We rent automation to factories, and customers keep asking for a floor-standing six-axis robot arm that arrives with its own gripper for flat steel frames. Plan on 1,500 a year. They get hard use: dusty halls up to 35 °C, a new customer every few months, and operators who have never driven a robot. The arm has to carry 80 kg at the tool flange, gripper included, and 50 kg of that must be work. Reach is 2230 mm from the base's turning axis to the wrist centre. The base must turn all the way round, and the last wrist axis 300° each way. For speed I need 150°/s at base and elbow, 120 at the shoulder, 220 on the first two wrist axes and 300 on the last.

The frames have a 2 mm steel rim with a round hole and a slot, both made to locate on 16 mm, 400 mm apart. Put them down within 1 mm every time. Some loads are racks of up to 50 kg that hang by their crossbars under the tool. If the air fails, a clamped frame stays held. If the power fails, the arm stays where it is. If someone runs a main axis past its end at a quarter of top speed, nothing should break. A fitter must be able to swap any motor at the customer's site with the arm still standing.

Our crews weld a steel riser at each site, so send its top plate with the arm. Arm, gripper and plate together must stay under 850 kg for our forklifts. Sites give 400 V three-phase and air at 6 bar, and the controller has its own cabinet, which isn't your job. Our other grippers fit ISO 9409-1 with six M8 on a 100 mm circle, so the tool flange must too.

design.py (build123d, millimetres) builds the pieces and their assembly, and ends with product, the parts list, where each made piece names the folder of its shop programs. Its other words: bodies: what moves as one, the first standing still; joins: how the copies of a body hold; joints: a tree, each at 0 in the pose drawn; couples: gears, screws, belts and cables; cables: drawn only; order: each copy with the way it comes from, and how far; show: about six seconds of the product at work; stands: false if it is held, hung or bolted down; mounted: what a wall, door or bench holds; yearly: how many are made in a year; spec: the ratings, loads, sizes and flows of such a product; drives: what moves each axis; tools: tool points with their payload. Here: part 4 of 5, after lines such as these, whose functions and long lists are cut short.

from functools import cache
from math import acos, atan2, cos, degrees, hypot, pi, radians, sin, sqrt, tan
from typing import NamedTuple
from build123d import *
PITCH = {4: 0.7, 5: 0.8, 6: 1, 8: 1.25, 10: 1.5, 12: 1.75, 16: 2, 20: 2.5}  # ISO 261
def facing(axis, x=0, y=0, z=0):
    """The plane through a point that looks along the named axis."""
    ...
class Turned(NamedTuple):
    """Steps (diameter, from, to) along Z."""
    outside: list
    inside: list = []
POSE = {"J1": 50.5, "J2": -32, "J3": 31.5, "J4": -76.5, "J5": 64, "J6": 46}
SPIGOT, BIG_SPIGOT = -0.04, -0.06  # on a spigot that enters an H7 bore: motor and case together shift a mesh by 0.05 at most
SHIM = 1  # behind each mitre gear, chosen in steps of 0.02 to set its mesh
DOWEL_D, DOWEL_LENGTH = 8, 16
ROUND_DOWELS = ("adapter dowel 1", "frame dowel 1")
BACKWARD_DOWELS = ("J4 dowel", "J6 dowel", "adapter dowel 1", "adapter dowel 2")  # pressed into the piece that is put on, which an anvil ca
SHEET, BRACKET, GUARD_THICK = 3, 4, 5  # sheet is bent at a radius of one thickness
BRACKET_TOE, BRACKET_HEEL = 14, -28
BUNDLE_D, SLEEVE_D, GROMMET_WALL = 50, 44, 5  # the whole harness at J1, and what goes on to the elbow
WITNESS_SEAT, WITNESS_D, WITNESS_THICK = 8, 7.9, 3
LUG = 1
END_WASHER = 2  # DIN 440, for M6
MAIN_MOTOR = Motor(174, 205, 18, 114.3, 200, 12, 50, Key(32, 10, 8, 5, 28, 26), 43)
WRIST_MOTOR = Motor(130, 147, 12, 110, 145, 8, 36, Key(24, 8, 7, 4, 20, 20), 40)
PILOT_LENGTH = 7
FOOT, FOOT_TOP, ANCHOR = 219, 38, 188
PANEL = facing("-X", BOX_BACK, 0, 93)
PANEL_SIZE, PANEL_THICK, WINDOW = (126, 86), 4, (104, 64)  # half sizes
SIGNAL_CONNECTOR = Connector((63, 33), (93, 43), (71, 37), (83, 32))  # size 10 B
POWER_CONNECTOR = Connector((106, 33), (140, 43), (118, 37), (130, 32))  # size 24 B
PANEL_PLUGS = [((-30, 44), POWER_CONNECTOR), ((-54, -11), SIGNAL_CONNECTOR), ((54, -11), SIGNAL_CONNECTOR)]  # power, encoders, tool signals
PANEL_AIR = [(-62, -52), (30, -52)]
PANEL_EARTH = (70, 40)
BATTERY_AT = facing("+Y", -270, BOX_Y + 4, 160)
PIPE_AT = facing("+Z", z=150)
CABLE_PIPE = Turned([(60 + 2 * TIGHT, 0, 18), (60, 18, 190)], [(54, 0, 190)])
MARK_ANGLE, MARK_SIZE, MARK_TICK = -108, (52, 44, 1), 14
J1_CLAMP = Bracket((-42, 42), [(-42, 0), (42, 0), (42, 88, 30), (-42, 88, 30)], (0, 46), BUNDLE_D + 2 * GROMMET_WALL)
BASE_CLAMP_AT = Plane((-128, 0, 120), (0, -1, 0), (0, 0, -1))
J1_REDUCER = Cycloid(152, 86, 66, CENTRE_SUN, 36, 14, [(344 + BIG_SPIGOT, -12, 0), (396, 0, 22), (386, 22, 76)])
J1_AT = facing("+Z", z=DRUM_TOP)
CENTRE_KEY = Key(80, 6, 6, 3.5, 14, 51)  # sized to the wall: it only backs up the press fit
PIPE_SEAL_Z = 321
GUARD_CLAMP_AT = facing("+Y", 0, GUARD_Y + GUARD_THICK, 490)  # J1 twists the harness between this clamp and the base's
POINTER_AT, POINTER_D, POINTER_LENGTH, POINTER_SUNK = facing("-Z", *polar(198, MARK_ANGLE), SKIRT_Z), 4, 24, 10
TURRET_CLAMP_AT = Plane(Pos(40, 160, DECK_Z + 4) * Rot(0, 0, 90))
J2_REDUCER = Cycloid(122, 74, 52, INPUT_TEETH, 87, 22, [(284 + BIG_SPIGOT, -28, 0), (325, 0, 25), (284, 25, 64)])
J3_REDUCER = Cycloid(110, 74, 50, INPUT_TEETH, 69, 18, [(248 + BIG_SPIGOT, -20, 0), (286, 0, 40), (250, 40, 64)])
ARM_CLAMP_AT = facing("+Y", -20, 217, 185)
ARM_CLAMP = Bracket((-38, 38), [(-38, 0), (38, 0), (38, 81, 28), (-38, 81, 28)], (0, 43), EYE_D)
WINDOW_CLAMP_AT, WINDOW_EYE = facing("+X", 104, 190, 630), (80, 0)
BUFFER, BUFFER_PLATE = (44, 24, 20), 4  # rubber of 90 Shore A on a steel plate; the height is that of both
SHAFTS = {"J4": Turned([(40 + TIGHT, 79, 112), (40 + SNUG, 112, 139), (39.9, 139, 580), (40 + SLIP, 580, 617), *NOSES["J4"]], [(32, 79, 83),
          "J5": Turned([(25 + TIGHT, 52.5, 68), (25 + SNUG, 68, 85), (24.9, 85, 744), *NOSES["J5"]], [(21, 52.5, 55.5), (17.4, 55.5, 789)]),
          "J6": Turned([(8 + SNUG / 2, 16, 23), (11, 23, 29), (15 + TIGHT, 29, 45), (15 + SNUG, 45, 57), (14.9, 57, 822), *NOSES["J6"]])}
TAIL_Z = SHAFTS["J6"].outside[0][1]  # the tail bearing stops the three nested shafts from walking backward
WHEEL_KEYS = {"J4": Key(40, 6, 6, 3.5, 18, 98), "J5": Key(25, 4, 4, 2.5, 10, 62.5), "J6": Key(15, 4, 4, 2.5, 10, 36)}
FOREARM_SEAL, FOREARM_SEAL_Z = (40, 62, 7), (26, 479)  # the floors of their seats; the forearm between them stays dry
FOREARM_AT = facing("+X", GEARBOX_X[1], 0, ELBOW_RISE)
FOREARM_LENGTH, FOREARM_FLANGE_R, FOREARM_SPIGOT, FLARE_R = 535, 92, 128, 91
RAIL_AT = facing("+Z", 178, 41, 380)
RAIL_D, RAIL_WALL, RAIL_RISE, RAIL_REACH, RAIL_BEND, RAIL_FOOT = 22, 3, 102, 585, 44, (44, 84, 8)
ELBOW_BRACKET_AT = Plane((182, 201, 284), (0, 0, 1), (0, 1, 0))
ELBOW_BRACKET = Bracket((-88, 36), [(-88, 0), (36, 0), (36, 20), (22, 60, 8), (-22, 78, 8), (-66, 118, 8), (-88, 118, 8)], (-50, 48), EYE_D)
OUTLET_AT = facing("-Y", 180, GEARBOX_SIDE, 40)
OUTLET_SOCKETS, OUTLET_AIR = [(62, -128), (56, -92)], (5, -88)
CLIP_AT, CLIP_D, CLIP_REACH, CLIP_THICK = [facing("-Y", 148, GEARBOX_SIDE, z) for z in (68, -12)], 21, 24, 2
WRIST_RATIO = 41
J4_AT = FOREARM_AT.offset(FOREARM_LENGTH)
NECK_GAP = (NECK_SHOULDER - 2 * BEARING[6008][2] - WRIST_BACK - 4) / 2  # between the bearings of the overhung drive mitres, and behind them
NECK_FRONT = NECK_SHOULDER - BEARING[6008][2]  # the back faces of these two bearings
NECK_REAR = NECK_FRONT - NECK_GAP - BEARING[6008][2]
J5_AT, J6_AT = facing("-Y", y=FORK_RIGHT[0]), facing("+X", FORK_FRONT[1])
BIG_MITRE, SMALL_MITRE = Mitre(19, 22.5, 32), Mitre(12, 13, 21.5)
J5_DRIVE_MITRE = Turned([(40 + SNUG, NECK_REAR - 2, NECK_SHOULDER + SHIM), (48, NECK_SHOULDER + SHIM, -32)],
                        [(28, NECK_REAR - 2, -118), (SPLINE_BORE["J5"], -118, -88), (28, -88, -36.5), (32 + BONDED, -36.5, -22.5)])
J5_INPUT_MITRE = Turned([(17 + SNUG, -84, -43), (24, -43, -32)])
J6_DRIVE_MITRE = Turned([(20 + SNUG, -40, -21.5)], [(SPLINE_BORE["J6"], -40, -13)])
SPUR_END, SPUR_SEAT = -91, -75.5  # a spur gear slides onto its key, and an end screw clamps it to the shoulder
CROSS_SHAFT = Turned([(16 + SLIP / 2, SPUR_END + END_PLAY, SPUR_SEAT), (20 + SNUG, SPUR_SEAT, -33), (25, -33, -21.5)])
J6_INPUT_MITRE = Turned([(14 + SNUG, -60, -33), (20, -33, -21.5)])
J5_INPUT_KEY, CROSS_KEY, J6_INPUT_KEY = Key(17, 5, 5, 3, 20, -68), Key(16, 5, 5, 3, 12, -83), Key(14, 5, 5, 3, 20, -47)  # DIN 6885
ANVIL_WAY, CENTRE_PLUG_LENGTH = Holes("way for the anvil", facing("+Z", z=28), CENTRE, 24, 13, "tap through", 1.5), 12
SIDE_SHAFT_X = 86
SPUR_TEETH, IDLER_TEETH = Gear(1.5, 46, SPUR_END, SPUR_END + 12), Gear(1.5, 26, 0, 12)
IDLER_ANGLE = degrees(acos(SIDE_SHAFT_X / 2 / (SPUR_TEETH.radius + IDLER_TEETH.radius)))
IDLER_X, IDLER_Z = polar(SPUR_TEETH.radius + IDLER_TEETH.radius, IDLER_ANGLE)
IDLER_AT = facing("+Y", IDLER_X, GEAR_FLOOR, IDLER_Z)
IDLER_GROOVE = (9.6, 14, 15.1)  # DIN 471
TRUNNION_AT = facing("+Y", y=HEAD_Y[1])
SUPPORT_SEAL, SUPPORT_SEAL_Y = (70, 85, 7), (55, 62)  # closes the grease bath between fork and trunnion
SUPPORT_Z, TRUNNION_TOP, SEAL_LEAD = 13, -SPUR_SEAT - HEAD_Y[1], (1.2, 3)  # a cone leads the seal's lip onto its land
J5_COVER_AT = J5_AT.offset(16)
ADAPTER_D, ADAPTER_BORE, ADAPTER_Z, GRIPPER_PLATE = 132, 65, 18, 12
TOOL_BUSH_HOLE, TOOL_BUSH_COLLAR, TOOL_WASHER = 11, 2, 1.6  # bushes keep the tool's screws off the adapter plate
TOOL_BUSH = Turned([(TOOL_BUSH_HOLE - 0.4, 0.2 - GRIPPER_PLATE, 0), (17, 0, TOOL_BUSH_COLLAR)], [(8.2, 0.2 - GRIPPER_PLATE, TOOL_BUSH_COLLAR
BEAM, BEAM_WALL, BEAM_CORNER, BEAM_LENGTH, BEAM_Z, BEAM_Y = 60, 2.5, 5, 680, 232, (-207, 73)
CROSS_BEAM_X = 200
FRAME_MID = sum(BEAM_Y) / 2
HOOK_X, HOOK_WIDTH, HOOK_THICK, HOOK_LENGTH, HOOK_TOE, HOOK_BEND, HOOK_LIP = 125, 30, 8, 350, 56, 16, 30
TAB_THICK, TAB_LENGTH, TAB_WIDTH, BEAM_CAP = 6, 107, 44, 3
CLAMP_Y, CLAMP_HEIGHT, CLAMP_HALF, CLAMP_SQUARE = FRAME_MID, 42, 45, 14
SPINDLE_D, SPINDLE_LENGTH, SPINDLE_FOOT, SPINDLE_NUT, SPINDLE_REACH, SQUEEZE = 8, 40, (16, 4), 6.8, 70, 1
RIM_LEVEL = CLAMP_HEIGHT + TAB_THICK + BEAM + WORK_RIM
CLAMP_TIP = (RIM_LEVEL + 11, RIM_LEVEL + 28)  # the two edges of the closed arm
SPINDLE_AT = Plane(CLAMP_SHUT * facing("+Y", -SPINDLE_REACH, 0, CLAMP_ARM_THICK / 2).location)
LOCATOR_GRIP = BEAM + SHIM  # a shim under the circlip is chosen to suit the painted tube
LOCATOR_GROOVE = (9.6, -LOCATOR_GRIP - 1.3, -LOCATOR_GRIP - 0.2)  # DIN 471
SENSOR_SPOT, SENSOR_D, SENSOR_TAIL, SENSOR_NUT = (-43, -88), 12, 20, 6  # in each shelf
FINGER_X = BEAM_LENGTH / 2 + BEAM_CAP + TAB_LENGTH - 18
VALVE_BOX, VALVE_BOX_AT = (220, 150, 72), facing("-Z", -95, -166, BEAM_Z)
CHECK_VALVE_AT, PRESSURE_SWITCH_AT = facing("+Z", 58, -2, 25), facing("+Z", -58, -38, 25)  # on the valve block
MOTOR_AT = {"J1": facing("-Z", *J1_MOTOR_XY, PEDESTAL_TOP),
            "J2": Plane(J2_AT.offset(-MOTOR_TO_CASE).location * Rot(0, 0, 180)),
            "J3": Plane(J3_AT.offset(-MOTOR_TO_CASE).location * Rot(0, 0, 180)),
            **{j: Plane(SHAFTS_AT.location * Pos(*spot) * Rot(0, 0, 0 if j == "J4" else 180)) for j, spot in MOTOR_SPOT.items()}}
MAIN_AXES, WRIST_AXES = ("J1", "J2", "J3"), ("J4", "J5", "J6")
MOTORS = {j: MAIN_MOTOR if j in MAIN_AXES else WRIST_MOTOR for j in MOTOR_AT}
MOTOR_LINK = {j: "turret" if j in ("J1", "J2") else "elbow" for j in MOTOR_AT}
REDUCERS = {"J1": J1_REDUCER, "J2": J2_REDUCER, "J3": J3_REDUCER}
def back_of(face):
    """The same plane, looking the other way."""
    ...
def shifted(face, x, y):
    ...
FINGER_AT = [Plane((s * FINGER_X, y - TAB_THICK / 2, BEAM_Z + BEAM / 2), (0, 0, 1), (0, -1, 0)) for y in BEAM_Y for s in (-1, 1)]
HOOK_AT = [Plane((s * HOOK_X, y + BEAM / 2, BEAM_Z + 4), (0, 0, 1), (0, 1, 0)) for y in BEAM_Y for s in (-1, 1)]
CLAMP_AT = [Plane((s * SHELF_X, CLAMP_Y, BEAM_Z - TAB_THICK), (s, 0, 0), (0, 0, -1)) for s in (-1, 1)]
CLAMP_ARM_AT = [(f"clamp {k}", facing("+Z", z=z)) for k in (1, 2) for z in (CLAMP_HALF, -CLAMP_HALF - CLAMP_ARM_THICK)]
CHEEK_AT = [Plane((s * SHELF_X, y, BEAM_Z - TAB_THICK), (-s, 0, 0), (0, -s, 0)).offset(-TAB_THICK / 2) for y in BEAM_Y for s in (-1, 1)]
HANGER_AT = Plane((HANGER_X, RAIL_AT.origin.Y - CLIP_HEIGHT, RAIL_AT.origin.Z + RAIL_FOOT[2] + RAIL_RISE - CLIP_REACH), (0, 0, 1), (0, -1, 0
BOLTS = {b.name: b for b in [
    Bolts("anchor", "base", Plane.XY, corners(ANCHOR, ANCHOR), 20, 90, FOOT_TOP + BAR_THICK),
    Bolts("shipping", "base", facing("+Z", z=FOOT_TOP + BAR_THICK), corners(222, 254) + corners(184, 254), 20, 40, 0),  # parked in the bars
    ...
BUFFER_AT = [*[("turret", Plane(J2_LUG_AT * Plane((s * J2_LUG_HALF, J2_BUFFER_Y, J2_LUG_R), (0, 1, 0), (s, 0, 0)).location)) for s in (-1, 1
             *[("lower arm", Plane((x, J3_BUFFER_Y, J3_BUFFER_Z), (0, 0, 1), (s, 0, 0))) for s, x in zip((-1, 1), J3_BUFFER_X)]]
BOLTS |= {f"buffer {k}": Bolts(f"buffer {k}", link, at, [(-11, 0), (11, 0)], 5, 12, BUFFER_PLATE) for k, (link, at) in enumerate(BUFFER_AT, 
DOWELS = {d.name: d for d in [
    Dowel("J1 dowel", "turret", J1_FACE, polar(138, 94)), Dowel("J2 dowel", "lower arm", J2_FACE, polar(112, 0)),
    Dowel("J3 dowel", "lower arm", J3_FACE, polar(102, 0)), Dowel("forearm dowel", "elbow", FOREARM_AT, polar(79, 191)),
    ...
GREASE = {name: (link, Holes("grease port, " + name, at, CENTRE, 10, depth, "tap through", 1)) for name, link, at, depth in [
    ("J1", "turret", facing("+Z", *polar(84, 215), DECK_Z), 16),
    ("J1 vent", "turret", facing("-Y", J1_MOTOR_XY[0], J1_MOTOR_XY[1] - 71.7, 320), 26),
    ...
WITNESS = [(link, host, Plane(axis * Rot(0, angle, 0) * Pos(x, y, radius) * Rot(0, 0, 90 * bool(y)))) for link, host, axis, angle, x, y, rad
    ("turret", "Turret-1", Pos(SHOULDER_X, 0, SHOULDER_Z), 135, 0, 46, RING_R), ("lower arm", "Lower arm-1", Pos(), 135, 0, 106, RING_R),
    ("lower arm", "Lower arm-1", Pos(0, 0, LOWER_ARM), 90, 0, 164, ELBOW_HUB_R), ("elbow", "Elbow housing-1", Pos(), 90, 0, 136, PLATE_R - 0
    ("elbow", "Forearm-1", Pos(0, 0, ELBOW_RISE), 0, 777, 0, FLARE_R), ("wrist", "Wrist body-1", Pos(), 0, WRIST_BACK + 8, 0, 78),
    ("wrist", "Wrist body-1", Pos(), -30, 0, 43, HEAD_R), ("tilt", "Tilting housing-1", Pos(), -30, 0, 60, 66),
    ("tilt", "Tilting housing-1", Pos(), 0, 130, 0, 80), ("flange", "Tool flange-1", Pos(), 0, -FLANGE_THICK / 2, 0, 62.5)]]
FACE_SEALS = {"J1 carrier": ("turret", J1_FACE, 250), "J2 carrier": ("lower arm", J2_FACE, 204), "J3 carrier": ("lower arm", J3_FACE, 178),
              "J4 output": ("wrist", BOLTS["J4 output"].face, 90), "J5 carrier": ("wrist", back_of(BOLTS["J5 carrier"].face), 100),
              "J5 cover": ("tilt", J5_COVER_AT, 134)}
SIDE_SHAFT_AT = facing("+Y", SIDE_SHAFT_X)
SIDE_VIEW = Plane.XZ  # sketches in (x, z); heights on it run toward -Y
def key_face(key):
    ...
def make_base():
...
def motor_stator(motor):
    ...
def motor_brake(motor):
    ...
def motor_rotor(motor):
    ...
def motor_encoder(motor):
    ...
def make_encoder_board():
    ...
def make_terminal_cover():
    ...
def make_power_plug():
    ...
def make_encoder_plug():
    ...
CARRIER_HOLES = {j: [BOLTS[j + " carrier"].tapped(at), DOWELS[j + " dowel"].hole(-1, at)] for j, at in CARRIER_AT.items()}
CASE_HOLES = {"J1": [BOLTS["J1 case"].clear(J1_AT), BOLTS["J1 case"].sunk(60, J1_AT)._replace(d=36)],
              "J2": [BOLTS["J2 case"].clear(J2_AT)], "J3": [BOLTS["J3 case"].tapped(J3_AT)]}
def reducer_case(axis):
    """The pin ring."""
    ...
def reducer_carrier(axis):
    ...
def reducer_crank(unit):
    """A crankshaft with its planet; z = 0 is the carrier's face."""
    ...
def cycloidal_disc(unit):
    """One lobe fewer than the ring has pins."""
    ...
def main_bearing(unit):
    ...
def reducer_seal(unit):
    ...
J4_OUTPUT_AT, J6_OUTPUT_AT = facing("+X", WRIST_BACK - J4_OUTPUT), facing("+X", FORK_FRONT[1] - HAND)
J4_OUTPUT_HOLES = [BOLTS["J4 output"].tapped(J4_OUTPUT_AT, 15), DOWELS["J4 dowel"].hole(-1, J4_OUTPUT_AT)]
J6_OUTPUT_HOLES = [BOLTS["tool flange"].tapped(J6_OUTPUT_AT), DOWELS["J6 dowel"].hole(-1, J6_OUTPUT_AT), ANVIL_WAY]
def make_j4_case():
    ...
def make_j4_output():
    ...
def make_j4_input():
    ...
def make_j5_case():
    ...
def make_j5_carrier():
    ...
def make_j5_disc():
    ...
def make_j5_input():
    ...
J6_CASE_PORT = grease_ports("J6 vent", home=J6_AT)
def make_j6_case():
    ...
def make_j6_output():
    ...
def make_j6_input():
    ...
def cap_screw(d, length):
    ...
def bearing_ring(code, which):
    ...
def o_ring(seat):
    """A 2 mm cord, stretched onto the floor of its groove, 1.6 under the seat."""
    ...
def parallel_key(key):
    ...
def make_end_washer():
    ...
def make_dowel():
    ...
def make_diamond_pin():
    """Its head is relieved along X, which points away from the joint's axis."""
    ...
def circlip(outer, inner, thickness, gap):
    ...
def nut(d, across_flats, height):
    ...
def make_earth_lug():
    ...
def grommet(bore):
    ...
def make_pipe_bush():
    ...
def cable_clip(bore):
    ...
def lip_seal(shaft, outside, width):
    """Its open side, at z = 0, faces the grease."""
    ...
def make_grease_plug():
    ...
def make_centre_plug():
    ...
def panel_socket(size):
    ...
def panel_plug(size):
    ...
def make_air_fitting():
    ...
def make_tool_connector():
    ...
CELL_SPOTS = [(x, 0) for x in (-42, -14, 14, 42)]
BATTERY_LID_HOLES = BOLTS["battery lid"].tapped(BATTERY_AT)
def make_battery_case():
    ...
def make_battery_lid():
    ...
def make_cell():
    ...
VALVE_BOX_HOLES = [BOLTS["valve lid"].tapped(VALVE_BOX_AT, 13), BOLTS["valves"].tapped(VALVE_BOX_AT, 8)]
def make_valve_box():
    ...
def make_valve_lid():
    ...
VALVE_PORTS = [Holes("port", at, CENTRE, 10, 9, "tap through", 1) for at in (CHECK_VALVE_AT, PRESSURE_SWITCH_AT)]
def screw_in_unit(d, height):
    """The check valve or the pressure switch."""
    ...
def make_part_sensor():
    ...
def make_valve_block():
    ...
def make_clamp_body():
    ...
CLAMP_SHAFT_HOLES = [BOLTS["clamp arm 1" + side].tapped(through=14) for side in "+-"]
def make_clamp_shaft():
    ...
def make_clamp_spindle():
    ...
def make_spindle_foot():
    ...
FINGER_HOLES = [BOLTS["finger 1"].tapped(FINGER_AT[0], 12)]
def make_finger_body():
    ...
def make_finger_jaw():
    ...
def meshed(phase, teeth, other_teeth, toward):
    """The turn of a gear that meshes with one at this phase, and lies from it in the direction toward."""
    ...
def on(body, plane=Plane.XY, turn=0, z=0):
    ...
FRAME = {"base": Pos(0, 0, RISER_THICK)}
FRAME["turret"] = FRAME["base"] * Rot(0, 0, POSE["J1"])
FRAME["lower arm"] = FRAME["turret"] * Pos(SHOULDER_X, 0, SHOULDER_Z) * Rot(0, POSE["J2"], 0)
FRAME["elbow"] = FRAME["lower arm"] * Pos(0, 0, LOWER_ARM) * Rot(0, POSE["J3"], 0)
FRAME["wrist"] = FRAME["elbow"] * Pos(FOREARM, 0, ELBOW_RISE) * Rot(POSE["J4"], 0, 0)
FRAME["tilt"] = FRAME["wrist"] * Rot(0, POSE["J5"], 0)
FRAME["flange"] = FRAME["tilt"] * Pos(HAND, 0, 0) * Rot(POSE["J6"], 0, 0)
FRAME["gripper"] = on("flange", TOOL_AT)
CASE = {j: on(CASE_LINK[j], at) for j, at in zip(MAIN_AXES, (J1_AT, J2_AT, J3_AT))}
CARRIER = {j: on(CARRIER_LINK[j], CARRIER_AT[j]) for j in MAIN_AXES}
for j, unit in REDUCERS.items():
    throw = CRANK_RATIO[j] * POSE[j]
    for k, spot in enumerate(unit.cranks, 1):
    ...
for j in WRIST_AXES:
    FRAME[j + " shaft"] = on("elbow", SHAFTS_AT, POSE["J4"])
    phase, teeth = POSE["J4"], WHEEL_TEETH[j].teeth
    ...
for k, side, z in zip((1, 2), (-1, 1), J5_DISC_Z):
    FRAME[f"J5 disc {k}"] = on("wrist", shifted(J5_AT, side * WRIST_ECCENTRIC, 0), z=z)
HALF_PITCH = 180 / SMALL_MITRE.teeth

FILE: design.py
IDLER_PHASE = meshed(HALF_PITCH + POSE["J5"], SPUR_TEETH.teeth, IDLER_TEETH.teeth, IDLER_ANGLE)
SIDE_PHASE = meshed(IDLER_PHASE, IDLER_TEETH.teeth, SPUR_TEETH.teeth, -IDLER_ANGLE)
FRAME["J5 input"] = on("wrist", facing("+Y"), 180)
FRAME["cross shaft"] = on("wrist", facing("-Y"), HALF_PITCH)
FRAME["idler"] = on("tilt", facing("-Y", IDLER_X, -SPUR_TEETH.z0, IDLER_Z), IDLER_PHASE)
FRAME["side shaft"] = on("tilt", facing("-Y", SIDE_SHAFT_X), SIDE_PHASE)
FRAME["J6 input"] = on("tilt", facing("-X", SIDE_SHAFT_X), HALF_PITCH - SIDE_PHASE)
for k, at in enumerate(CLAMP_AT, 1):
    FRAME[f"clamp {k}"] = on("gripper", at) * facing("+Y", z=CLAMP_HEIGHT).location
for k, at in enumerate(FINGER_AT, 1):
    FRAME[f"finger {k}"] = on("gripper", at)

MOTOR = {j: on(MOTOR_LINK[j], at) for j, at in MOTOR_AT.items()}
PLUG_TURN = {"J1": (90, 50), "J2": (125, 0), "J3": (125, 0), "J4": (180, 90), "J5": (20, -90), "J6": (70, -40)}  # power, encoder
POWER_PLUG = {j: MOTOR[j] * power_socket_at(m).location * Rot(0, 0, PLUG_TURN[j][0]) for j, m in MOTORS.items()}
ENCODER_PLUG = {j: MOTOR[j] * encoder_socket_at(m).location * Rot(0, 0, PLUG_TURN[j][1]) for j, m in MOTORS.items()}
BRAKE_PLUG = {j: MOTOR[j] * brake_socket_at(MAIN_MOTOR).location * Rot(0, 0, turn) for j, turn in zip(MAIN_AXES, (0, -130, -130))}
PANEL_SOCKET = [on("base", shifted(PANEL, *spot), z=PANEL_THICK) for spot, _ in PANEL_PLUGS]
AIR_FITTING = [*[on("base", shifted(PANEL, *spot), turn, PANEL_THICK) for spot, turn in zip(PANEL_AIR, (170, 20))],
               on("elbow", shifted(OUTLET_AT, *OUTLET_AIR), 55, GUARD_THICK)]
TOOL_CONNECTOR = [on("elbow", back_of(shifted(OUTLET_AT, *spot))) for spot in OUTLET_SOCKETS]  # the harness ends in the socket, the tool's cable in the plug
PART_SENSOR = [on("gripper", shifted(at, *SENSOR_SPOT)) for at in SHELF_AT]
SPINDLES = [on(*at) * SPINDLE_AT.offset(RIM_LEVEL - SQUEEZE).location for at in CLAMP_ARM_AT]
LOCATORS = [on("gripper", facing("+Z", s * CROSS_BEAM_X, FRAME_MID, BEAM_Z + BEAM)) for s in (-1, 1)]
VALVES = on("gripper", VALVE_BOX_AT)
TOOL_BUSHES = [on("gripper", facing("+Z", *spot, ADAPTER_Z + GRIPPER_PLATE)) for spot in BOLTS["tool"].spots]
J1_CLAMPS = [("base", BASE_CLAMP_AT), ("turret", GUARD_CLAMP_AT)]
PIPE_ENDS = [on("base", back_of(PIPE_AT)), on("base", PIPE_AT, z=CABLE_PIPE.inside[0][2])]
EARTH_LUG = [on("base", back_of(shifted(PANEL, *PANEL_EARTH)), 180), on("base", BOLTS["base earth"].face, 90)]
DOWEL_AT = {d.name: on(d.link, shifted(d.face, *d.spot), degrees(atan2(*d.spot[::-1]))) * Rot(180 * (d.name in BACKWARD_DOWELS), 0, 0)
            * Pos(0, 0, -DOWEL_LENGTH / 2) for d in DOWELS.values()}
HANGER_NUT = on("elbow", back_of(BOLTS["hanger"].face))


def eye_of(bracket, at):
    return Plane(at.location * SIDE_VIEW.offset(-BRACKET_HEEL - BRACKET).location * Pos(*bracket.eye))


class Fitted(NamedTuple):
    """A ball bearing: its place, and for each ring its body and the copy that it is fast to, if any."""
    code: int
    place: Location
    inner: tuple
    outer: tuple
    outer_join: str = "press"

FITTED = {
    "centre gear, lower": Fitted(6814, on("centre gear"), ("centre gear", "Centre gear-1"), ("turret", None)),
    "centre gear, upper": Fitted(6814, on("centre gear", z=67), ("centre gear", "Centre gear-1"), ("turret", None)),
    "J4 shaft": Fitted(6008, on("J4 shaft", z=112), ("J4 shaft", "J4 shaft-1"), ("elbow", None)),
    "J5 shaft": Fitted(6905, on("J5 shaft", z=68), ("J5 shaft", "J5 shaft-1"), ("J4 shaft", None)),
    "J6 shaft": Fitted(6902, on("J6 shaft", z=45), ("J6 shaft", "J6 shaft-1"), ("J5 shaft", None)),
    "tail": Fitted(608, on("J6 shaft", z=TAIL_Z), ("J6 shaft", "J6 shaft-1"), ("elbow", None)),
    **{f"neck {k}": Fitted(6008, on("wrist", facing("+X", x)), ("J5 shaft", "J5 drive mitre-1"), ("wrist", None)) for k, x in ((1, NECK_FRONT), (2, NECK_REAR))},
    **{f"nose {k}": Fitted(6804, on("wrist", facing("+X", -BIG_MITRE.front - 7 * k)), ("J6 shaft", "J6 drive mitre-1"), ("J5 shaft", "J5 drive mitre-1"), "glue")
       for k in (1, 2)},
    **{f"cross {k}": Fitted(6904, on("cross shaft", z=z), ("cross shaft", "Cross shaft-1"), ("wrist", None)) for k, z in ((1, -43), (2, SPUR_SEAT))},
    **{f"side {k}": Fitted(6004, on("side shaft", z=-34 - 12 * k), ("side shaft", "Cross shaft-2"), ("tilt", None)) for k in (1, 2)},
    **{f"J4 idler {k}": Fitted(6000, on("J4 idler", z=60 + 8 * k), ("elbow", None), ("J4 idler", "J4 idler-1")) for k in (1, 2)},
    "support": Fitted(6814, on("wrist", TRUNNION_AT, z=SUPPORT_Z), ("wrist", "Trunnion-1"), ("tilt", None)),
    "idler": Fitted(6000, on("idler", z=2), ("tilt", None), ("idler", "Idler gear-1")),
}
KEYS = {**{f"{j} wheel": (j + " shaft", f"{j} shaft-1", WHEEL_KEYS[j]) for j in WRIST_AXES},
        "J5 input": ("J5 input", "J5 input mitre-1", J5_INPUT_KEY), "J6 input": ("J6 input", "J6 input mitre-1", J6_INPUT_KEY),
        "cross": ("cross shaft", "Cross shaft-1", CROSS_KEY), "side": ("side shaft", "Cross shaft-2", CROSS_KEY),
        "centre": ("centre gear", "Centre gear-1", CENTRE_KEY)}
# Each mitre's shim: its body, the gear's place, and the seat at whose shoulder it lies.
SHIMS = {"J5 drive": ("J5 shaft", on("wrist", facing("+X")), J5_DRIVE_MITRE.outside[0]), "J5 input": ("J5 input", on("J5 input"), J5_INPUT_MITRE.outside[0]),
         "J6 drive": ("J6 shaft", on("wrist", facing("+X")), J6_DRIVE_MITRE.outside[0]), "J6 input": ("J6 input", on("J6 input"), J6_INPUT_MITRE.outside[0]),
         **{name: (name + " shaft", on(name + " shaft"), CROSS_SHAFT.outside[1]) for name in ("cross", "side")}}
SHIM_OUTSIDE = {14: 20, 17: 24, 20: 23, 40: 48}


def each(piece, places):
    return [place * piece for place in places]


def screws(d, length):
    return [on(b.link, b.face, z=b.grip) * Pos(*spot) * cap_screw(d, length) for b in BOLTS.values() if (b.d, b.length) == (d, length) for spot in b.spots]


def rings(code, which):
    return [b.place * bearing_ring(code, which) for b in FITTED.values() if b.code == code]


def face_seal(name):
    link, face, bore = FACE_SEALS[name]
    return on(link, face, z=-0.6) * o_ring(bore + 3.2)


def keys(width, length):
    return [on(body, key_face(key)) * parallel_key(key) for body, _, key in KEYS.values() if (key.width, key.length) == (width, length)]


def shims(bore):
    return [place * Pos(0, 0, z - SHIM) * ring(SHIM_OUTSIDE[bore], bore + 0.1, 0, SHIM) for _, place, (d, _, z) in SHIMS.values() if round(d) == bore]


if __name__ == "__main__":
    main_motors, wrist_motors = [MOTOR[j] for j in MAIN_AXES], [MOTOR[j] for j in WRIST_AXES]
    ends = [(s, y) for y in BEAM_Y for s in (-1, 1)]
    seal_floors = FOREARM_AT.offset(FOREARM_SEAL_Z[0]), back_of(FOREARM_AT.offset(FOREARM_SEAL_Z[1]))
    eyes = [on("lower arm", eye_of(ARM_CLAMP, ARM_CLAMP_AT)), on("elbow", eye_of(ELBOW_BRACKET, ELBOW_BRACKET_AT)),
            on("lower arm", shifted(WINDOW_CLAMP_AT, *WINDOW_EYE))]
    assembly = Compound(children=[
        Pos(0, 0, 0) * make_riser_plate(),  # Riser plate-1
        on("base") * make_base(),  # Base-1
        *each(make_hold_down_bar(), [on("base", turn=a, z=FOOT_TOP) for a in (0, 180)]),  # Hold down bar
        on("base", PANEL) * make_connector_plate(),  # Connector plate-1
        on("base", PIPE_AT) * make_cable_pipe(),  # Cable pipe-1
        on("base", J1_AT, MARK_ANGLE - 8, 31) * make_zero_mark(),  # Zero mark-1
        on("turret") * make_turret(),  # Turret-1
        on("turret", STOP_DOG_AT) * make_stop_dog(),  # Stop dog-1
        on("turret") * make_harness_guard(),  # Harness guard-1
        on("turret", TURRET_CLAMP_AT) * make_turret_clamp(),  # Turret clamp-1
        *each(make_j1_clamp(), [on(*at) for at in J1_CLAMPS]),  # J1 clamp
        *each(make_witness_mark(), [on(link, face, z=-WITNESS_THICK) for link, _, face in WITNESS]),  # Witness mark
        on("centre gear") * make_centre_gear(),  # Centre gear-1
        on("centre gear") * make_centre_wheel(),  # Centre wheel-1
        on("J1 rotor") * make_j1_pinion(),  # J1 pinion-1
        *each(make_input_gear(), [on("J2 rotor"), on("J3 rotor")]),  # Input gear
        on("lower arm") * make_lower_arm(),  # Lower arm-1
        on("lower arm", BOLTS["shoulder cover"].face) * make_shoulder_cover(),  # Shoulder cover-1
        on("lower arm", BOLTS["elbow cover"].face) * make_elbow_cover(),  # Elbow cover-1
        on("lower arm", ARM_CLAMP_AT) * make_arm_clamp(),  # Arm clamp-1
        on("lower arm", WINDOW_CLAMP_AT) * make_window_clamp(),  # Window clamp-1
        *each(make_buffer_plate(), [on(*at) for at in BUFFER_AT]),  # Buffer plate
        *each(make_buffer(), [on(*at, z=BUFFER_PLATE) for at in BUFFER_AT]),  # Buffer
        on("elbow") * make_elbow_housing(),  # Elbow housing-1
        on("elbow", FOREARM_AT) * make_forearm(),  # Forearm-1
        on("elbow", ELBOW_BRACKET_AT) * make_elbow_bracket(),  # Elbow bracket-1
        on("elbow", OUTLET_AT) * make_outlet_plate(),  # Outlet plate-1
        on("elbow", RAIL_AT) * make_rail_foot(),  # Rail foot-1
        on("elbow", RAIL_AT, z=RAIL_FOOT[2]) * make_hose_rail(),  # Hose rail-1
        on("J4 rotor") * make_j4_pinion(),  # J4 pinion-1
        on("J5 rotor") * make_j5_pinion(),  # J5 pinion-1
        on("J6 rotor") * make_j6_pinion(),  # J6 pinion-1
        on("J4 idler") * make_j4_idler(),  # J4 idler-1
        on("J4 idler") * make_j4_idler_pin(),  # J4 idler pin-1
        on("J4 shaft") * make_j4_wheel(),  # J4 wheel-1
        on("J5 shaft") * make_j5_wheel(),  # J5 wheel-1
        on("J6 shaft") * make_j6_wheel(),  # J6 wheel-1
        on("J4 shaft") * make_j4_shaft(),  # J4 shaft-1
        on("J5 shaft") * make_j5_shaft(),  # J5 shaft-1
        on("J6 shaft") * make_j6_shaft(),  # J6 shaft-1
        on("wrist") * make_wrist_body(),  # Wrist body-1
        *each(make_neck_spacer(), [on("wrist", facing("+X", x - NECK_GAP)) for x in (NECK_REAR, NECK_FRONT)]),  # Neck spacer
        on("wrist", facing("+X", NECK_FRONT - NECK_GAP)) * make_hub_spacer(),  # Hub spacer-1
        on("wrist", facing("+X")) * make_j5_drive_mitre(),  # J5 drive mitre-1
        on("wrist", facing("+X")) * make_j6_drive_mitre(),  # J6 drive mitre-1
        on("J5 input") * make_j5_input_mitre(),  # J5 input mitre-1
        on("J6 input") * make_j6_input_mitre(),  # J6 input mitre-1
        *each(make_cross_shaft(), [on("cross shaft"), on("side shaft")]),  # Cross shaft
        *each(make_wrist_spur_gear(), [on("cross shaft"), on("side shaft")]),  # Wrist spur gear
        on("side shaft", z=SPUR_SEAT) * make_shaft_spacer(),  # Shaft spacer-1
        on("idler") * make_idler_gear(),  # Idler gear-1
        on("tilt", IDLER_AT) * make_idler_pin(),  # Idler pin-1
        on("wrist", TRUNNION_AT) * make_trunnion(),  # Trunnion-1
        on("tilt") * make_tilting_housing(),  # Tilting housing-1
        on("tilt", J5_COVER_AT) * make_j5_cover(),  # J5 cover-1
        on("tilt", BOLTS["gear cover"].face) * make_gear_cover(),  # Gear cover-1
        on("gripper") * make_tool_flange(),  # Tool flange-1
        *each(make_main_motor_cap(), [m * facing("-Z", z=-MAIN_MOTOR.length).location for m in main_motors]),  # Main motor cap
        *each(make_wrist_motor_cap(), [m * facing("-Z", z=-WRIST_MOTOR.length).location for m in wrist_motors]),  # Wrist motor cap

        on("gripper") * make_insulating_disc(),  # Insulating disc-1
        on("gripper", z=ADAPTER_Z) * make_adapter_plate(),  # Adapter plate-1
        on("gripper", z=ADAPTER_Z + GRIPPER_PLATE) * make_stem(),  # Stem-1
        on("gripper", STEM_HEAD_AT) * make_stem_head(),  # Stem head-1
        on("gripper", z=BEAM_Z - GRIPPER_PLATE) * make_centre_plate(),  # Centre plate-1
        *each(make_long_beam(), [on("gripper", at) for at in BEAM_AT]),  # Long beam
        *each(make_cross_beam(), [on("gripper", facing("+Z", s * CROSS_BEAM_X, FRAME_MID, BEAM_Z + BEAM / 2), 90) for s in (-1, 1, 0)]),  # Cross beam
        *each(make_beam_cap(), [on("gripper", Plane((s * BEAM_LENGTH / 2, y, BEAM_Z + BEAM / 2), (0, 1, 0), (s, 0, 0))) for s, y in ends]),  # Beam cap
        *each(make_finger_tab(), [on("gripper", Plane((s * FINGER_X, y - TAB_THICK / 2, BEAM_Z + BEAM / 2), (s, 0, 0), (0, 1, 0))) for s, y in ends]),  # Finger tab
        *each(make_shelf(), [on("gripper", at) for at in SHELF_AT]),  # Shelf
        *each(make_cheek(), [on("gripper", at) for at in CHEEK_AT]),  # Cheek
        *each(make_hook(), [on("gripper", at) for at in HOOK_AT]),  # Hook
        *each(make_hook_lip(), [on("gripper", shifted(at, HOOK_LENGTH - HOOK_THICK - HOOK_LIP / 2, 0), z=HOOK_TOE - HOOK_THICK) for at in HOOK_AT]),  # Hook lip
        *each(make_clamp_arm(), [on(*at) for at in CLAMP_ARM_AT]),  # Clamp arm
        *each(make_clamp_cap(), [on(*at) for at in CLAMP_ARM_AT]),  # Clamp cap
        *each(make_locating_pin(), LOCATORS),  # Locating pin

        *each(motor_frame(MAIN_MOTOR), main_motors),  # Main motor frame
        *each(motor_stator(MAIN_MOTOR), main_motors),  # Main motor stator
        *each(motor_brake(MAIN_MOTOR), main_motors),  # Main motor brake
        *each(motor_encoder(MAIN_MOTOR), main_motors),  # Main motor encoder
        *each(make_encoder_board(), [m * Pos(0, 0, -MAIN_MOTOR.length) for m in main_motors]),  # Main motor encoder board
        *each(make_terminal_cover(), main_motors),  # Main motor terminal cover
        *each(race(32.04, 60, 12), [m * Pos(0, 0, z) for m in main_motors for z in motor_bearing_z(MAIN_MOTOR)]),  # Main motor bearing
        *each(motor_rotor(MAIN_MOTOR), [on(j + " rotor") for j in MAIN_AXES]),  # Main motor rotor
        *each(motor_frame(WRIST_MOTOR), wrist_motors),  # Wrist motor frame
        *each(motor_stator(WRIST_MOTOR), wrist_motors),  # Wrist motor stator
        *each(motor_brake(WRIST_MOTOR), wrist_motors),  # Wrist motor brake
        *each(motor_encoder(WRIST_MOTOR), wrist_motors),  # Wrist motor encoder
        *each(make_encoder_board(), [m * Pos(0, 0, -WRIST_MOTOR.length) for m in wrist_motors]),  # Wrist motor encoder board
        *each(race(24.04, 52, 12), [m * Pos(0, 0, z) for m in wrist_motors for z in motor_bearing_z(WRIST_MOTOR)]),  # Wrist motor bearing
        *each(motor_rotor(WRIST_MOTOR), [on(j + " rotor") for j in WRIST_AXES]),  # Wrist motor rotor
        *each(make_power_plug(), POWER_PLUG.values()),  # Power plug
        *each(make_encoder_plug(), ENCODER_PLUG.values()),  # Encoder plug
        *each(make_encoder_plug(), BRAKE_PLUG.values()),  # Brake plug

        CASE["J1"] * reducer_case("J1"),  # J1 case-1
        CARRIER["J1"] * reducer_carrier("J1"),  # J1 carrier-1
        *each(reducer_crank(J1_REDUCER), [on(f"J1 crank {k}") for k in (1, 2, 3)]),  # J1 crank
        *each(cycloidal_disc(J1_REDUCER), [on(f"J1 disc {k}") for k in (1, 2)]),  # J1 cycloidal disc
        *each(main_bearing(J1_REDUCER), [CASE["J1"] * Pos(0, 0, J1_REDUCER.face + z) for z in (-J1_REDUCER.rear - 16, -34)]),  # J1 main bearing
        CASE["J1"] * reducer_seal(J1_REDUCER),  # J1 lip seal-1
        CASE["J1"] * Pos(0, 0, -6) * o_ring(J1_REDUCER.case[0][0] - BIG_SPIGOT),  # J1 O-ring-1
        CASE["J2"] * reducer_case("J2"),  # J2 case-1
        CARRIER["J2"] * reducer_carrier("J2"),  # J2 carrier-1
        *each(reducer_crank(J2_REDUCER), [on(f"J2 crank {k}") for k in (1, 2, 3)]),  # J2 crank
        *each(cycloidal_disc(J2_REDUCER), [on(f"J2 disc {k}") for k in (1, 2)]),  # J2 cycloidal disc
        *each(main_bearing(J2_REDUCER), [CASE["J2"] * Pos(0, 0, J2_REDUCER.face + z) for z in (-J2_REDUCER.rear - 16, -34)]),  # J2 main bearing
        CASE["J2"] * reducer_seal(J2_REDUCER),  # J2 lip seal-1
        CASE["J2"] * Pos(0, 0, -6) * o_ring(J2_REDUCER.case[0][0] - BIG_SPIGOT),  # J2 O-ring-1
        CASE["J3"] * reducer_case("J3"),  # J3 case-1
        CARRIER["J3"] * reducer_carrier("J3"),  # J3 carrier-1
        *each(reducer_crank(J3_REDUCER), [on(f"J3 crank {k}") for k in (1, 2, 3)]),  # J3 crank
        *each(cycloidal_disc(J3_REDUCER), [on(f"J3 disc {k}") for k in (1, 2)]),  # J3 cycloidal disc
        *each(main_bearing(J3_REDUCER), [CASE["J3"] * Pos(0, 0, J3_REDUCER.face + z) for z in (-J3_REDUCER.rear - 16, -34)]),  # J3 main bearing
        CASE["J3"] * reducer_seal(J3_REDUCER),  # J3 lip seal-1
        CASE["J3"] * Pos(0, 0, -6) * o_ring(J3_REDUCER.case[0][0] - BIG_SPIGOT),  # J3 O-ring-1
        on("elbow", J4_AT) * make_j4_case(),  # J4 case-1
        on("elbow", J4_AT, z=4) * race(116, 140, 16),  # J4 main bearing-1
        on("wrist", J4_OUTPUT_AT) * make_j4_output(),  # J4 output-1
        on("wrist", J4_OUTPUT_AT) * make_j4_input(),  # J4 input-1
        on("tilt", J5_AT) * make_j5_case(),  # J5 case-1
        *each(race(110, 126, 12), [on("tilt", J5_AT, z=z) for z in (-42, 2)]),  # J5 main bearing
        on("wrist", J5_AT) * make_j5_carrier(),  # J5 carrier-1
        *each(make_j5_disc(), [on("J5 disc 1"), on("J5 disc 2")]),  # J5 cycloidal disc
        on("wrist", J5_AT, 180) * make_j5_input(),  # J5 input-1
        on("tilt", J6_AT) * make_j6_case(),  # J6 case-1
        on("tilt", J6_AT, z=6) * race(100, 122, 14),  # J6 main bearing-1
        on("flange", J6_OUTPUT_AT) * make_j6_output(),  # J6 output-1
        on("tilt", J6_AT, SIDE_PHASE - HALF_PITCH) * make_j6_input(),  # J6 input-1

        PANEL_SOCKET[0] * panel_socket(POWER_CONNECTOR),  # Power socket-1
        PANEL_SOCKET[0] * panel_plug(POWER_CONNECTOR),  # Power hood-1
        *each(panel_socket(SIGNAL_CONNECTOR), PANEL_SOCKET[1:]),  # Panel socket
        *each(panel_plug(SIGNAL_CONNECTOR), PANEL_SOCKET[1:]),  # Panel plug
        *each(make_air_fitting(), AIR_FITTING),  # Air fitting
        *each(make_tool_connector(), TOOL_CONNECTOR),  # Tool connector
        on("base", BATTERY_AT) * make_battery_case(),  # Battery case-1
        on("base", BATTERY_AT) * make_battery_lid(),  # Battery lid-1
        *each(make_cell(), [on("base", shifted(BATTERY_AT, *spot), z=6) for spot in CELL_SPOTS]),  # Cell
        on("gripper", VALVE_BOX_AT) * make_valve_box(),  # Valve box-1
        on("gripper", VALVE_BOX_AT) * make_valve_lid(),  # Valve lid-1
        on("gripper", VALVE_BOX_AT) * make_valve_block(),  # Valve block-1
        VALVES * CHECK_VALVE_AT.location * screw_in_unit(18, 30),  # Check valve-1
        VALVES * PRESSURE_SWITCH_AT.location * screw_in_unit(16, 26),  # Pressure switch-1
        *each(make_part_sensor(), PART_SENSOR),  # Part sensor
        *each(nut(SENSOR_D, 18, SENSOR_NUT), [at * Pos(0, 0, z) for at in PART_SENSOR for z in (TAB_THICK, -SENSOR_NUT)]),  # Nut M12
        *each(plain(TOOL_BUSH), TOOL_BUSHES),  # Insulating bush
        *each(ring(16, 8.4, 0, TOOL_WASHER), [at * Pos(0, 0, TOOL_BUSH_COLLAR) for at in TOOL_BUSHES]),  # Washer M8
        *each(make_clamp_body(), [on("gripper", at) for at in CLAMP_AT]),  # Clamp body
        *each(make_clamp_shaft(), [on("clamp 1"), on("clamp 2")]),  # Clamp shaft
        *each(make_clamp_spindle(), SPINDLES),  # Clamp spindle
        *each(make_spindle_foot(), SPINDLES),  # Spindle foot
        *each(nut(SPINDLE_D, 13, SPINDLE_NUT), [on(*at) * SPINDLE_AT.offset(CLAMP_TIP[1]).location for at in CLAMP_ARM_AT]),  # Nut M8
        *each(make_end_washer(), [on(b.link, b.face) for b in BOLTS.values() if b.name.startswith("clamp arm")]),  # Clamp washer
        *each(make_end_washer(), [on(name + " shaft", z=SPUR_END - END_WASHER) for name in ("cross", "side")]),  # Gear washer
        *each(make_finger_body(), [on("gripper", at) for at in FINGER_AT]),  # Finger body
        *each(make_finger_jaw(), [on("gripper", at) for at in FINGER_AT]),  # Finger jaw

        on("turret", z=PIPE_SEAL_Z) * lip_seal(60, 85, 8),  # Pipe seal-1
        *each(lip_seal(*FOREARM_SEAL), [on("elbow", face, z=-FOREARM_SEAL[2]) for face in seal_floors]),  # J4 shaft seal
        on("J4 shaft", z=SHAFTS["J4"].inside[0][1]) * lip_seal(25, 32, 4),  # J5 shaft seal-1
        on("J5 shaft", z=SHAFTS["J5"].inside[0][1]) * lip_seal(15, 21, 3),  # J6 shaft seal-1
        on("tilt", facing("-Y", y=SUPPORT_SEAL_Y[1])) * lip_seal(*SUPPORT_SEAL),  # Support seal-1
        *each(make_pipe_bush(), PIPE_ENDS),  # Pipe bush
        *each(cable_clip(CLIP_D), [on("elbow", at) for at in (*CLIP_AT, HANGER_AT)]),  # Cable clip
        on("elbow", back_of(HANGER_AT), 180) * cable_clip(RAIL_D),  # Rail clip-1
        on("turret", POINTER_AT, z=-POINTER_SUNK) * plain(Turned([(POINTER_D, 0, POINTER_LENGTH)])),  # Zero pin-1
        *each(o_ring(MAIN_MOTOR.pilot), [m * Pos(0, 0, PILOT_LENGTH / 2) for m in main_motors]),  # Main motor O-ring
        *each(o_ring(WRIST_MOTOR.pilot), [m * Pos(0, 0, PILOT_LENGTH / 2) for m in wrist_motors]),  # Wrist motor O-ring
        *each(o_ring(140), [on("elbow", J4_AT, z=-8), on("tilt", J5_AT, z=-8)]),  # Wrist O-ring
        on("tilt", J6_AT, z=-8) * o_ring(124),  # J6 O-ring-1
        on("tilt", SIDE_SHAFT_AT, z=58) * circlip(44.4, 37, 1.75, 6),  # Circlip-1
        *each(circlip(13.2, 9.6, 1, 1.5), [on("tilt", IDLER_AT, z=IDLER_GROOVE[1]), *[at * Pos(0, 0, LOCATOR_GROOVE[1]) for at in LOCATORS]]),  # Pin circlip
        *each(nut(10, 16, 5), [at * Pos(0, 0, -wall - 5) for at, wall in zip(AIR_FITTING, (PANEL_THICK, PANEL_THICK, GUARD_THICK))]),  # Nut M10
        *each(nut(16, 24, 8), [at * Pos(0, 0, -GUARD_THICK - 8) for at in TOOL_CONNECTOR]),  # Nut M16
        *each(nut(6, 10, 5.2), [EARTH_LUG[0] * Pos(0, 0, LUG), HANGER_NUT]),  # Nut M6
        *each(make_earth_lug(), EARTH_LUG),  # Earth lug
        *each(grommet(SLEEVE_D), eyes),  # Grommet
        *each(grommet(BUNDLE_D), [on(link, eye_of(J1_CLAMP, at)) for link, at in J1_CLAMPS]),  # J1 grommet

        on("elbow", FOREARM_AT, z=-4.5) * o_ring(FOREARM_SPIGOT + 2.2),  # Forearm O-ring-1
        face_seal("J1 carrier"),  # J1 carrier O-ring-1
        face_seal("J2 carrier"),  # J2 carrier O-ring-1
        face_seal("J3 carrier"),  # J3 carrier O-ring-1
        face_seal("J4 output"),  # J4 output O-ring-1
        face_seal("J5 carrier"),  # J5 carrier O-ring-1
        face_seal("J5 cover"),  # J5 cover O-ring-1
        *each(make_grease_plug(), [on(link, port.face) for link, port in GREASE.values()]),  # Grease plug
        on("flange", J6_OUTPUT_AT) * ANVIL_WAY.face.location * make_centre_plug(),  # Centre plug-1
        *each(make_dowel(), [at for name, at in DOWEL_AT.items() if name in ROUND_DOWELS]),  # Dowel
        *each(make_diamond_pin(), [at for name, at in DOWEL_AT.items() if name not in ROUND_DOWELS]),  # Diamond pin
        *keys(4, 10),  # Key 4x10
        *keys(5, 12),  # Key 5x12
        *keys(5, 20),  # Key 5x20
        *keys(6, 14),  # Key 6x14
        *keys(6, 18),  # Key 6x18
        *each(ring(16, 10.1, 0, SHIM), [at * Pos(0, 0, -LOCATOR_GRIP) for at in LOCATORS]),  # Pin shim
        *shims(14),  # Shim 14
        *shims(17),  # Shim 17
        *shims(20),  # Shim 20
        *shims(40),  # Shim 40
        *rings(608, "inner"),  # Bearing 608 inner
        *rings(608, "outer"),  # Bearing 608 outer
        *rings(6000, "inner"),  # Bearing 6000 inner
        *rings(6000, "outer"),  # Bearing 6000 outer
        *rings(6004, "inner"),  # Bearing 6004 inner
        *rings(6004, "outer"),  # Bearing 6004 outer
        *rings(6008, "inner"),  # Bearing 6008 inner
        *rings(6008, "outer"),  # Bearing 6008 outer
        *rings(6804, "inner"),  # Bearing 6804 inner
        *rings(6804, "outer"),  # Bearing 6804 outer
        *rings(6814, "inner"),  # Bearing 6814 inner
        *rings(6814, "outer"),  # Bearing 6814 outer
        *rings(6902, "inner"),  # Bearing 6902 inner
        *rings(6902, "outer"),  # Bearing 6902 outer
        *rings(6904, "inner"),  # Bearing 6904 inner
        *rings(6904, "outer"),  # Bearing 6904 outer
        *rings(6905, "inner"),  # Bearing 6905 inner
        *rings(6905, "outer"),  # Bearing 6905 outer
        *screws(4, 8),  # Screw M4x8
        *screws(4, 12),  # Screw M4x12
        *screws(4, 20),  # Screw M4x20
        *screws(5, 12),  # Screw M5x12
        *screws(5, 16),  # Screw M5x16
        *screws(5, 30),  # Screw M5x30
        *screws(6, 10),  # Screw M6x10
        *screws(6, 12),  # Screw M6x12
        *screws(6, 16),  # Screw M6x16
        *screws(6, 25),  # Screw M6x25
        *screws(6, 30),  # Screw M6x30
        *screws(6, 35),  # Screw M6x35
        *screws(8, 20),  # Screw M8x20
        *screws(8, 25),  # Screw M8x25
        *screws(8, 30),  # Screw M8x30
        *screws(8, 45),  # Screw M8x45
        *screws(8, 50),  # Screw M8x50
        *screws(8, 80),  # Screw M8x80
        *screws(8, 90),  # Screw M8x90
        *screws(8, 100),  # Screw M8x100
        *screws(10, 25),  # Screw M10x25
        *screws(10, 30),  # Screw M10x30
        *screws(10, 45),  # Screw M10x45
        *screws(10, 50),  # Screw M10x50
        *screws(12, 35),  # Screw M12x35
        *screws(12, 45),  # Screw M12x45
        *screws(12, 50),  # Screw M12x50
        *screws(16, 70),  # Screw M16x70
        *screws(20, 40),  # Screw M20x40
        *screws(20, 90),  # Screw M20x90
    ])


# ---------------------------------------------------------------- names of the copies

def copies(name, *numbers):
    return [f"{name}-{k}" for k in numbers]


def numbered(names):
    return [f"{name}-{names[:k + 1].count(name)}" for k, name in enumerate(names)]


SCREW_SETS = [b.name for b in BOLTS.values() for _ in b.spots]
SCREW_COPIES = numbered([f"Screw M{BOLTS[name].d}x{BOLTS[name].length}" for name in SCREW_SETS])
SCREWS = {name: [copy for copy, owner in zip(SCREW_COPIES, SCREW_SETS) if owner == name] for name in BOLTS}
INNER, OUTER = (dict(zip(FITTED, numbered([f"Bearing {b.code} {which}" for b in FITTED.values()]))) for which in ("inner", "outer"))
KEY = dict(zip(KEYS, numbered([f"Key {key.width}x{key.length}" for _, _, key in KEYS.values()])))
SHIM_COPY = dict(zip(SHIMS, numbered([f"Shim {round(seat[0])}" for _, _, seat in SHIMS.values()])))
PLUG = dict(zip(GREASE, numbered(["Grease plug"] * len(GREASE))))
PIN = dict(zip(DOWELS, numbered(["Dowel" if name in ROUND_DOWELS else "Diamond pin" for name in DOWELS])))
PINION = {"J1": "J1 pinion-1", "J2": "Input gear-1", "J3": "Input gear-2", **{j: f"{j} pinion-1" for j in WRIST_AXES}}


def motor_part(axis, part):
    k = int(axis[1]) - 1
    return f"{'Main' if axis in MAIN_AXES else 'Wrist'} motor {part}-{k % 3 + 1}"


def motor_fixed(axis):
    name, k = motor_part(axis, "bearing").split("-")
    parts = ["frame", "stator", "brake", "encoder", "encoder board"] + ["terminal cover"] * (axis in MAIN_AXES)
    return [motor_part(axis, part) for part in parts] + copies(name, 2 * int(k) - 1, 2 * int(k))


def case_parts(axis):
    return [f"{axis} case-1", f"{axis} lip seal-1", *copies(f"{axis} main bearing", 1, 2)]


# ---------------------------------------------------------------- pieces

YELLOW, GREY, BLACK, RED = "#e8b000 paint", "#4c5759 paint", "#17191a paint", "#b00a22 plastic"
S235, GEAR_STEEL, C45, A356, DC01 = "mild steel S235", "case-hardening steel 16MnCr5", "steel C45", "aluminium A356", "steel DC01"
S355 = "structural steel S355"
MADE = [
    ("cast iron", GREY, ["Base"]),
    ("ductile iron", YELLOW, ["Turret", "Lower arm", "Wrist body"]),
    (A356, YELLOW, ["Elbow housing", "Forearm", "Tilting housing"]),
    (GEAR_STEEL, "steel", ["Centre gear", "Centre wheel", "J1 pinion", "Input gear",
                           *[f"{j} {part}" for j in WRIST_AXES for part in ("pinion", "wheel")],
                           "J5 drive mitre", "J5 input mitre", "J6 drive mitre", "J6 input mitre", "Cross shaft", "Wrist spur gear", "Idler gear", "J4 idler"]),
    ("alloy steel 42CrMo4", "steel", ["J4 shaft", "J5 shaft", "J6 shaft"]),
    (C45, "steel", ["Cable pipe", "Trunnion", "Idler pin", "J4 idler pin", "Neck spacer", "Shaft spacer"]),
    (C45, "blackened steel", ["Tool flange"]),
    (S355, YELLOW, ["Stop dog"]),
    ("aluminium 6061-T6", YELLOW, ["J5 cover", "Gear cover"]),
    ("aluminium 5052-H32", "#66666a paint", ["Elbow cover"]),
    ("aluminium 5052-H32", "aluminium", ["Zero mark"]),
    (DC01, YELLOW, ["Shoulder cover"]),
    (S355, YELLOW, ["Rail foot", "Hose rail", "Long beam", "Cross beam"]),
    (S235, "#7f9ca3 paint", ["Riser plate"]),
    (S235, BLACK, ["Hold down bar"]),
    (S235, GREY, ["Connector plate"]),
    (S235, YELLOW, ["Harness guard", "Turret clamp", "Arm clamp", "Elbow bracket", "Adapter plate", "Stem", "Stem head", "Centre plate", "Beam cap",
                    "Finger tab", "Shelf", "Cheek"]),
    (S355, "#d8701c paint", ["Hook", "Hook lip"]),
    (S355, "zinc steel", ["Clamp arm"]),
    (S235, "zinc steel", ["Outlet plate", "Buffer plate"]),
    ("phenolic laminate", "black plastic", ["Insulating disc"]),
    ("PC-ABS V0", RED, ["Main motor cap", "Wrist motor cap"]),
    ("rubber NBR", "black rubber", ["Buffer"]),
    (S235, YELLOW, ["J1 clamp", "Window clamp"]),
    ("aluminium 5052-H32", "aluminium", ["Witness mark"]),
    (S355, "zinc steel", ["Clamp cap"]),
    (GEAR_STEEL, "steel", ["Locating pin"]),
    (C45, "steel", ["Hub spacer"]),
]


def thread(face, d, pitch, depth, male=True):
    return {"male": male, "d": d, "pitch": pitch, "from": tuple(face.origin), "to": tuple(face.offset(-depth).origin)}


def threads(*cuts):
    return [thread(shifted(h.face, *spot), h.d, h.pitch, h.depth, False) for h in cuts if h.kind.startswith("tap") for spot in h.spots]


def bought(name, finish, grams, listed=None, material=None):
    piece = {"bought": name, "finish": finish, "grams": grams, "threads": listed, "material": material}
    return {word: value for word, value in piece.items() if value}


PIECES = {name: {"folder": name.lower().replace(" ", "_"), "material": material, "finish": finish} for material, finish, names in MADE for name in names}
for size, motor, name, kg in (
        ("Main", MAIN_MOTOR, "AC servo motor 400 V 5.5 kW, 30 N m at 20 A, 60 N m peak, 4000 rpm at most, with 90 V brake of 48 N m and absolute encoder", 24),
        ("Wrist", WRIST_MOTOR, "AC servo motor 400 V 2.3 kW, 8 N m at 5.3 A, 20 N m peak, 4000 rpm at most, with 90 V brake of 12 N m and absolute encoder", 9)):
    sockets = [thread(power_socket_at(motor), 28, 1.5, 13)] + [thread(brake_socket_at(motor), 16, 1, 9), *threads(TERMINAL_HOLE)] * (motor is MAIN_MOTOR)
    PIECES |= {
        f"{size} motor frame": bought(name, BLACK, 250 * kg, threads(cap_holes(motor)) + sockets),
        f"{size} motor stator": bought(name, "copper", 400 * kg),
        f"{size} motor rotor": bought(name, "steel", 215 * kg, threads(shaft_hole(motor))),
        f"{size} motor brake": bought(name, "zinc steel", 105 * kg),
        f"{size} motor bearing": bought(name, "steel", 8 * kg),
        f"{size} motor encoder": bought(name, "black plastic", 120, [thread(encoder_socket_at(motor), 16, 1, 9)]),
        f"{size} motor encoder board": bought(name, "green plastic", 8),
        f"{size} motor O-ring": {"bought": f"ORING {round(motor.pilot) - 4}x2"}}
    if motor is MAIN_MOTOR:
        PIECES["Main motor terminal cover"] = bought(name, RED, 30)
for j, name, (case, carrier, crank, disc, balls) in (
        ("J1", "hollow two-stage cycloidal reducer, 2100 N m, with main bearings", (18800, 21600, 690, 6650, 850)),
        ("J2", "two-stage cycloidal reducer, 4400 N m, ratio 166.7, with main bearings", (12400, 14500, 970, 6300, 690)),
        ("J3", "two-stage cycloidal reducer, 2500 N m, ratio 132.4, with main bearings", (9100, 12300, 720, 3950, 620))):
    PIECES |= {f"{j} case": bought(name, BLACK, case, threads(*CASE_HOLES[j])),
               f"{j} carrier": bought(name, "blackened steel", carrier, threads(*CARRIER_HOLES[j])),
               f"{j} crank": bought(name, "steel", crank), f"{j} cycloidal disc": bought(name, "steel", disc),
               f"{j} main bearing": bought(name, "steel", balls), f"{j} lip seal": bought(name, "black rubber", 70),
               f"{j} O-ring": {"bought": f"ORING {round(REDUCERS[j].case[0][0]) - 4}x2"}}
J4_UNIT, J5_UNIT, J6_UNIT = (f"{kind} reducer, {torque} N m, ratio {WRIST_RATIO}, with output bearing and lip seal"
                             for kind, torque in (("hollow cycloidal", 400), ("cycloidal", 400), ("flat cycloidal", 210)))
CONNECTOR, BATTERY_CASE = "heavy-duty connector 10 B, 42 poles of 10 A, with hood and lever", "battery case for four C cells, with lid and resettable fuse"
MODULAR = "heavy-duty connector 24 B, 400 V, with hood, lever and six modules: 3 x 3 poles of 40 A, 2 x 8 of 16 A, 12 of 10 A"
ENCLOSURE = "enclosure 220 x 150 x 82, IP65, with lid, glands and exhaust silencer"
SWING_CLAMP = "pneumatic power clamp, 40 mm cylinder, 6 bar, with toggle that locks past centre, clamps with 120 N m and holds 200 N m, and open and closed sensors"
FINGER = "pneumatic parallel gripper, 16 mm cylinder, 6 bar, with position sensor"
SPINDLE = "clamping spindle M8 x 40 with a bonded rubber foot, 80 Shore A"
PIECES |= {
    "J4 case": bought(J4_UNIT, BLACK, 2700), "J4 main bearing": bought(J4_UNIT, "steel", 450),
    "J4 output": bought(J4_UNIT, "blackened steel", 3200, threads(*J4_OUTPUT_HOLES)), "J4 input": bought(J4_UNIT, "steel", 1100),
    "J5 case": bought(J5_UNIT, BLACK, 2900), "J5 main bearing": bought(J5_UNIT, "steel", 220),
    "J5 carrier": bought(J5_UNIT, "blackened steel", 2800), "J5 input": bought(J5_UNIT, "steel", 520),
    "J5 cycloidal disc": bought(J5_UNIT, "steel", 480),
    "J6 case": bought(J6_UNIT, BLACK, 1900, threads(*J6_CASE_PORT)), "J6 main bearing": bought(J6_UNIT, "steel", 320),
    "J6 output": bought(J6_UNIT, "steel", 1300, threads(*J6_OUTPUT_HOLES)), "J6 input": bought(J6_UNIT, "steel", 600),
    "Power plug": bought("angled motor plug, keyed, 6 poles, 630 V, 46 A, with a 24 mm crimp insert and split shell", "#26292b plastic", 130, [thread(Plane.XY, 28, 1.5, 11, False)]),
    "Encoder plug": bought("angled encoder plug, keyed, 10 poles", "#26292b plastic", 30, [thread(Plane.XY, 16, 1, 8, False)]),
    "Brake plug": bought("angled brake plug, keyed, 2 poles", "#26292b plastic", 30, [thread(Plane.XY, 16, 1, 8, False)]),
    "Power socket": bought(MODULAR, "#8f9597 paint", 420), "Power hood": bought(MODULAR, "#8f9597 paint", 640),
    "Panel socket": bought(CONNECTOR, "#8f9597 paint", 220), "Panel plug": bought(CONNECTOR, "#8f9597 paint", 380),
    "Air fitting": bought("self-closing bulkhead air coupling with elbow, M10 x 1", "chrome", 150, [thread(Plane.XY, 10, 1, 11)]),
    "Tool connector": bought("round tool connector with its plug, 12 poles", "zinc steel", 60, [thread(Plane.XY, 16, 1, 14)]),
    "Battery case": bought(BATTERY_CASE, "black plastic", 180, threads(BATTERY_LID_HOLES)), "Battery lid": bought(BATTERY_CASE, "black plastic", 50),
    "Cell": bought("alkaline cell LR14, 1.5 V", "zinc steel", 68),
    "Valve box": bought(ENCLOSURE, "#aeb0a6 paint", 900, threads(*VALVE_BOX_HOLES)), "Valve lid": bought(ENCLOSURE, "#aeb0a6 paint", 350),
    "Valve block": bought("IO-Link valve terminal with four bistable 5/2 solenoid valves, 24 V 1 W, and 16 sensor inputs", "aluminium", 650, threads(*VALVE_PORTS)),
    "Check valve": bought("screw-in non-return valve with hose elbow, M10 x 1", "chrome", 35, [thread(Plane.XY, 10, 1, 7)]),
    "Pressure switch": bought("pressure switch, 24 V, set to 4.5 bar, M10 x 1", "zinc steel", 30, [thread(Plane.XY, 10, 1, 7)]),
    "Part sensor": bought("inductive proximity sensor M12 x 1, 24 V, 4 mm range", "chrome", 35,
                          [thread(facing("+Z", z=TAB_THICK + BEAM - 2), SENSOR_D, 1, SENSOR_TAIL + TAB_THICK + BEAM - 2)]),
    "Nut M12": {"bought": "ISO4035 M12x1"}, "Washer M8": {"bought": "ISO7089 M8"},
    "Insulating bush": bought("flanged insulating bush for M8, glass-epoxy", "black plastic", 1.5),
    "Clamp body": bought(SWING_CLAMP, "aluminium", 1400), "Clamp shaft": bought(SWING_CLAMP, "steel", 240, threads(*CLAMP_SHAFT_HOLES)),
    **{name: bought("large washer 6.6 x 22 x 2, DIN 440", "zinc steel", 5) for name in ("Clamp washer", "Gear washer")},
    "Clamp spindle": bought(SPINDLE, "zinc steel", 17, [thread(facing("+Z", z=SPINDLE_LENGTH), SPINDLE_D, PITCH[SPINDLE_D], 31)]),
    "Spindle foot": bought(SPINDLE, "black rubber", 1, material="rubber NBR"), "Nut M8": {"bought": "ISO4032 M8"},
    "Finger body": bought(FINGER, "aluminium", 110, threads(*FINGER_HOLES)), "Finger jaw": bought(FINGER, "steel", 25),
    "Pipe seal": bought("radial shaft seal 60 x 85 x 8", "black rubber", 30, material="rubber NBR"),
    "Support seal": bought("radial shaft seal 70 x 85 x 7", "black rubber", 22, material="rubber NBR"),
    **{f"{j} shaft seal": bought(f"radial shaft seal {size}", "black rubber", grams, material="rubber NBR")
       for j, size, grams in (("J4", "40 x 62 x 7", 18), ("J5", "25 x 32 x 4", 2), ("J6", "15 x 21 x 3", 1))},
    "Pipe bush": bought("push-in conduit bushing with rounded mouth, for a 54 bore", "black plastic", 10, material="PA6"),
    **{name: bought(f"rubber-lined P-clip {bore}, DIN 3016", "zinc steel", 12) for name, bore in (("Cable clip", CLIP_D), ("Rail clip", RAIL_D))},
    "Zero pin": {"bought": f"ISO2338 {POINTER_D}x{POINTER_LENGTH}"},
    **{f"Shim {bore}": bought(f"ground shim ring {bore} x {outside}, from a set of 0.8 to 1.2", "steel", None) for bore, outside in SHIM_OUTSIDE.items()},
    "Wrist O-ring": {"bought": "ORING 136x2"}, "J6 O-ring": {"bought": "ORING 120x2"}, "Forearm O-ring": {"bought": "ORING 127x2"},
    **{name + " O-ring": {"bought": f"ORING {bore}x2"} for name, (_, _, bore) in FACE_SEALS.items()},
    "Nut M6": {"bought": "ISO4032 M6"}, "Nut M10": {"bought": "ISO4035 M10x1"}, "Nut M16": {"bought": "ISO4035 M16x1"},
    "Earth lug": bought("crimp ring terminal M6, DIN 46234", "zinc steel", 3),
    **{name: bought(f"split strain-relief grommet, bore {bore}, for a {bore + 2 * GROMMET_WALL} hole in {BRACKET} mm plate", "black rubber", 12, material="rubber NBR")
       for name, bore in (("Grommet", SLEEVE_D), ("J1 grommet", BUNDLE_D))},
    "Pin shim": bought("shim ring 10 x 16, DIN 988, from a set of 0.5 to 1.7", "steel", None),
    "Pin circlip": {**bought("circlip for a 10 shaft, DIN 471", "blackened steel", 0.4, material="spring steel"), "flexible": True},
    "Circlip": {**bought("circlip for a 42 bore, DIN 472", "blackened steel", 5, material="spring steel"), "flexible": True},
    "Grease plug": bought("taper screw plug M10 x 1, DIN 906", "blackened steel", 4, [thread(Plane.XY.offset(2), 10, 1, 8)]),
    "Centre plug": bought(f"taper screw plug M{ANVIL_WAY.d} x {ANVIL_WAY.pitch}, DIN 906", "blackened steel", 32,
                          [thread(Plane.XY, ANVIL_WAY.d, ANVIL_WAY.pitch, CENTRE_PLUG_LENGTH)]),
    "Dowel": {"bought": f"ISO2338 {DOWEL_D}x{DOWEL_LENGTH}"},
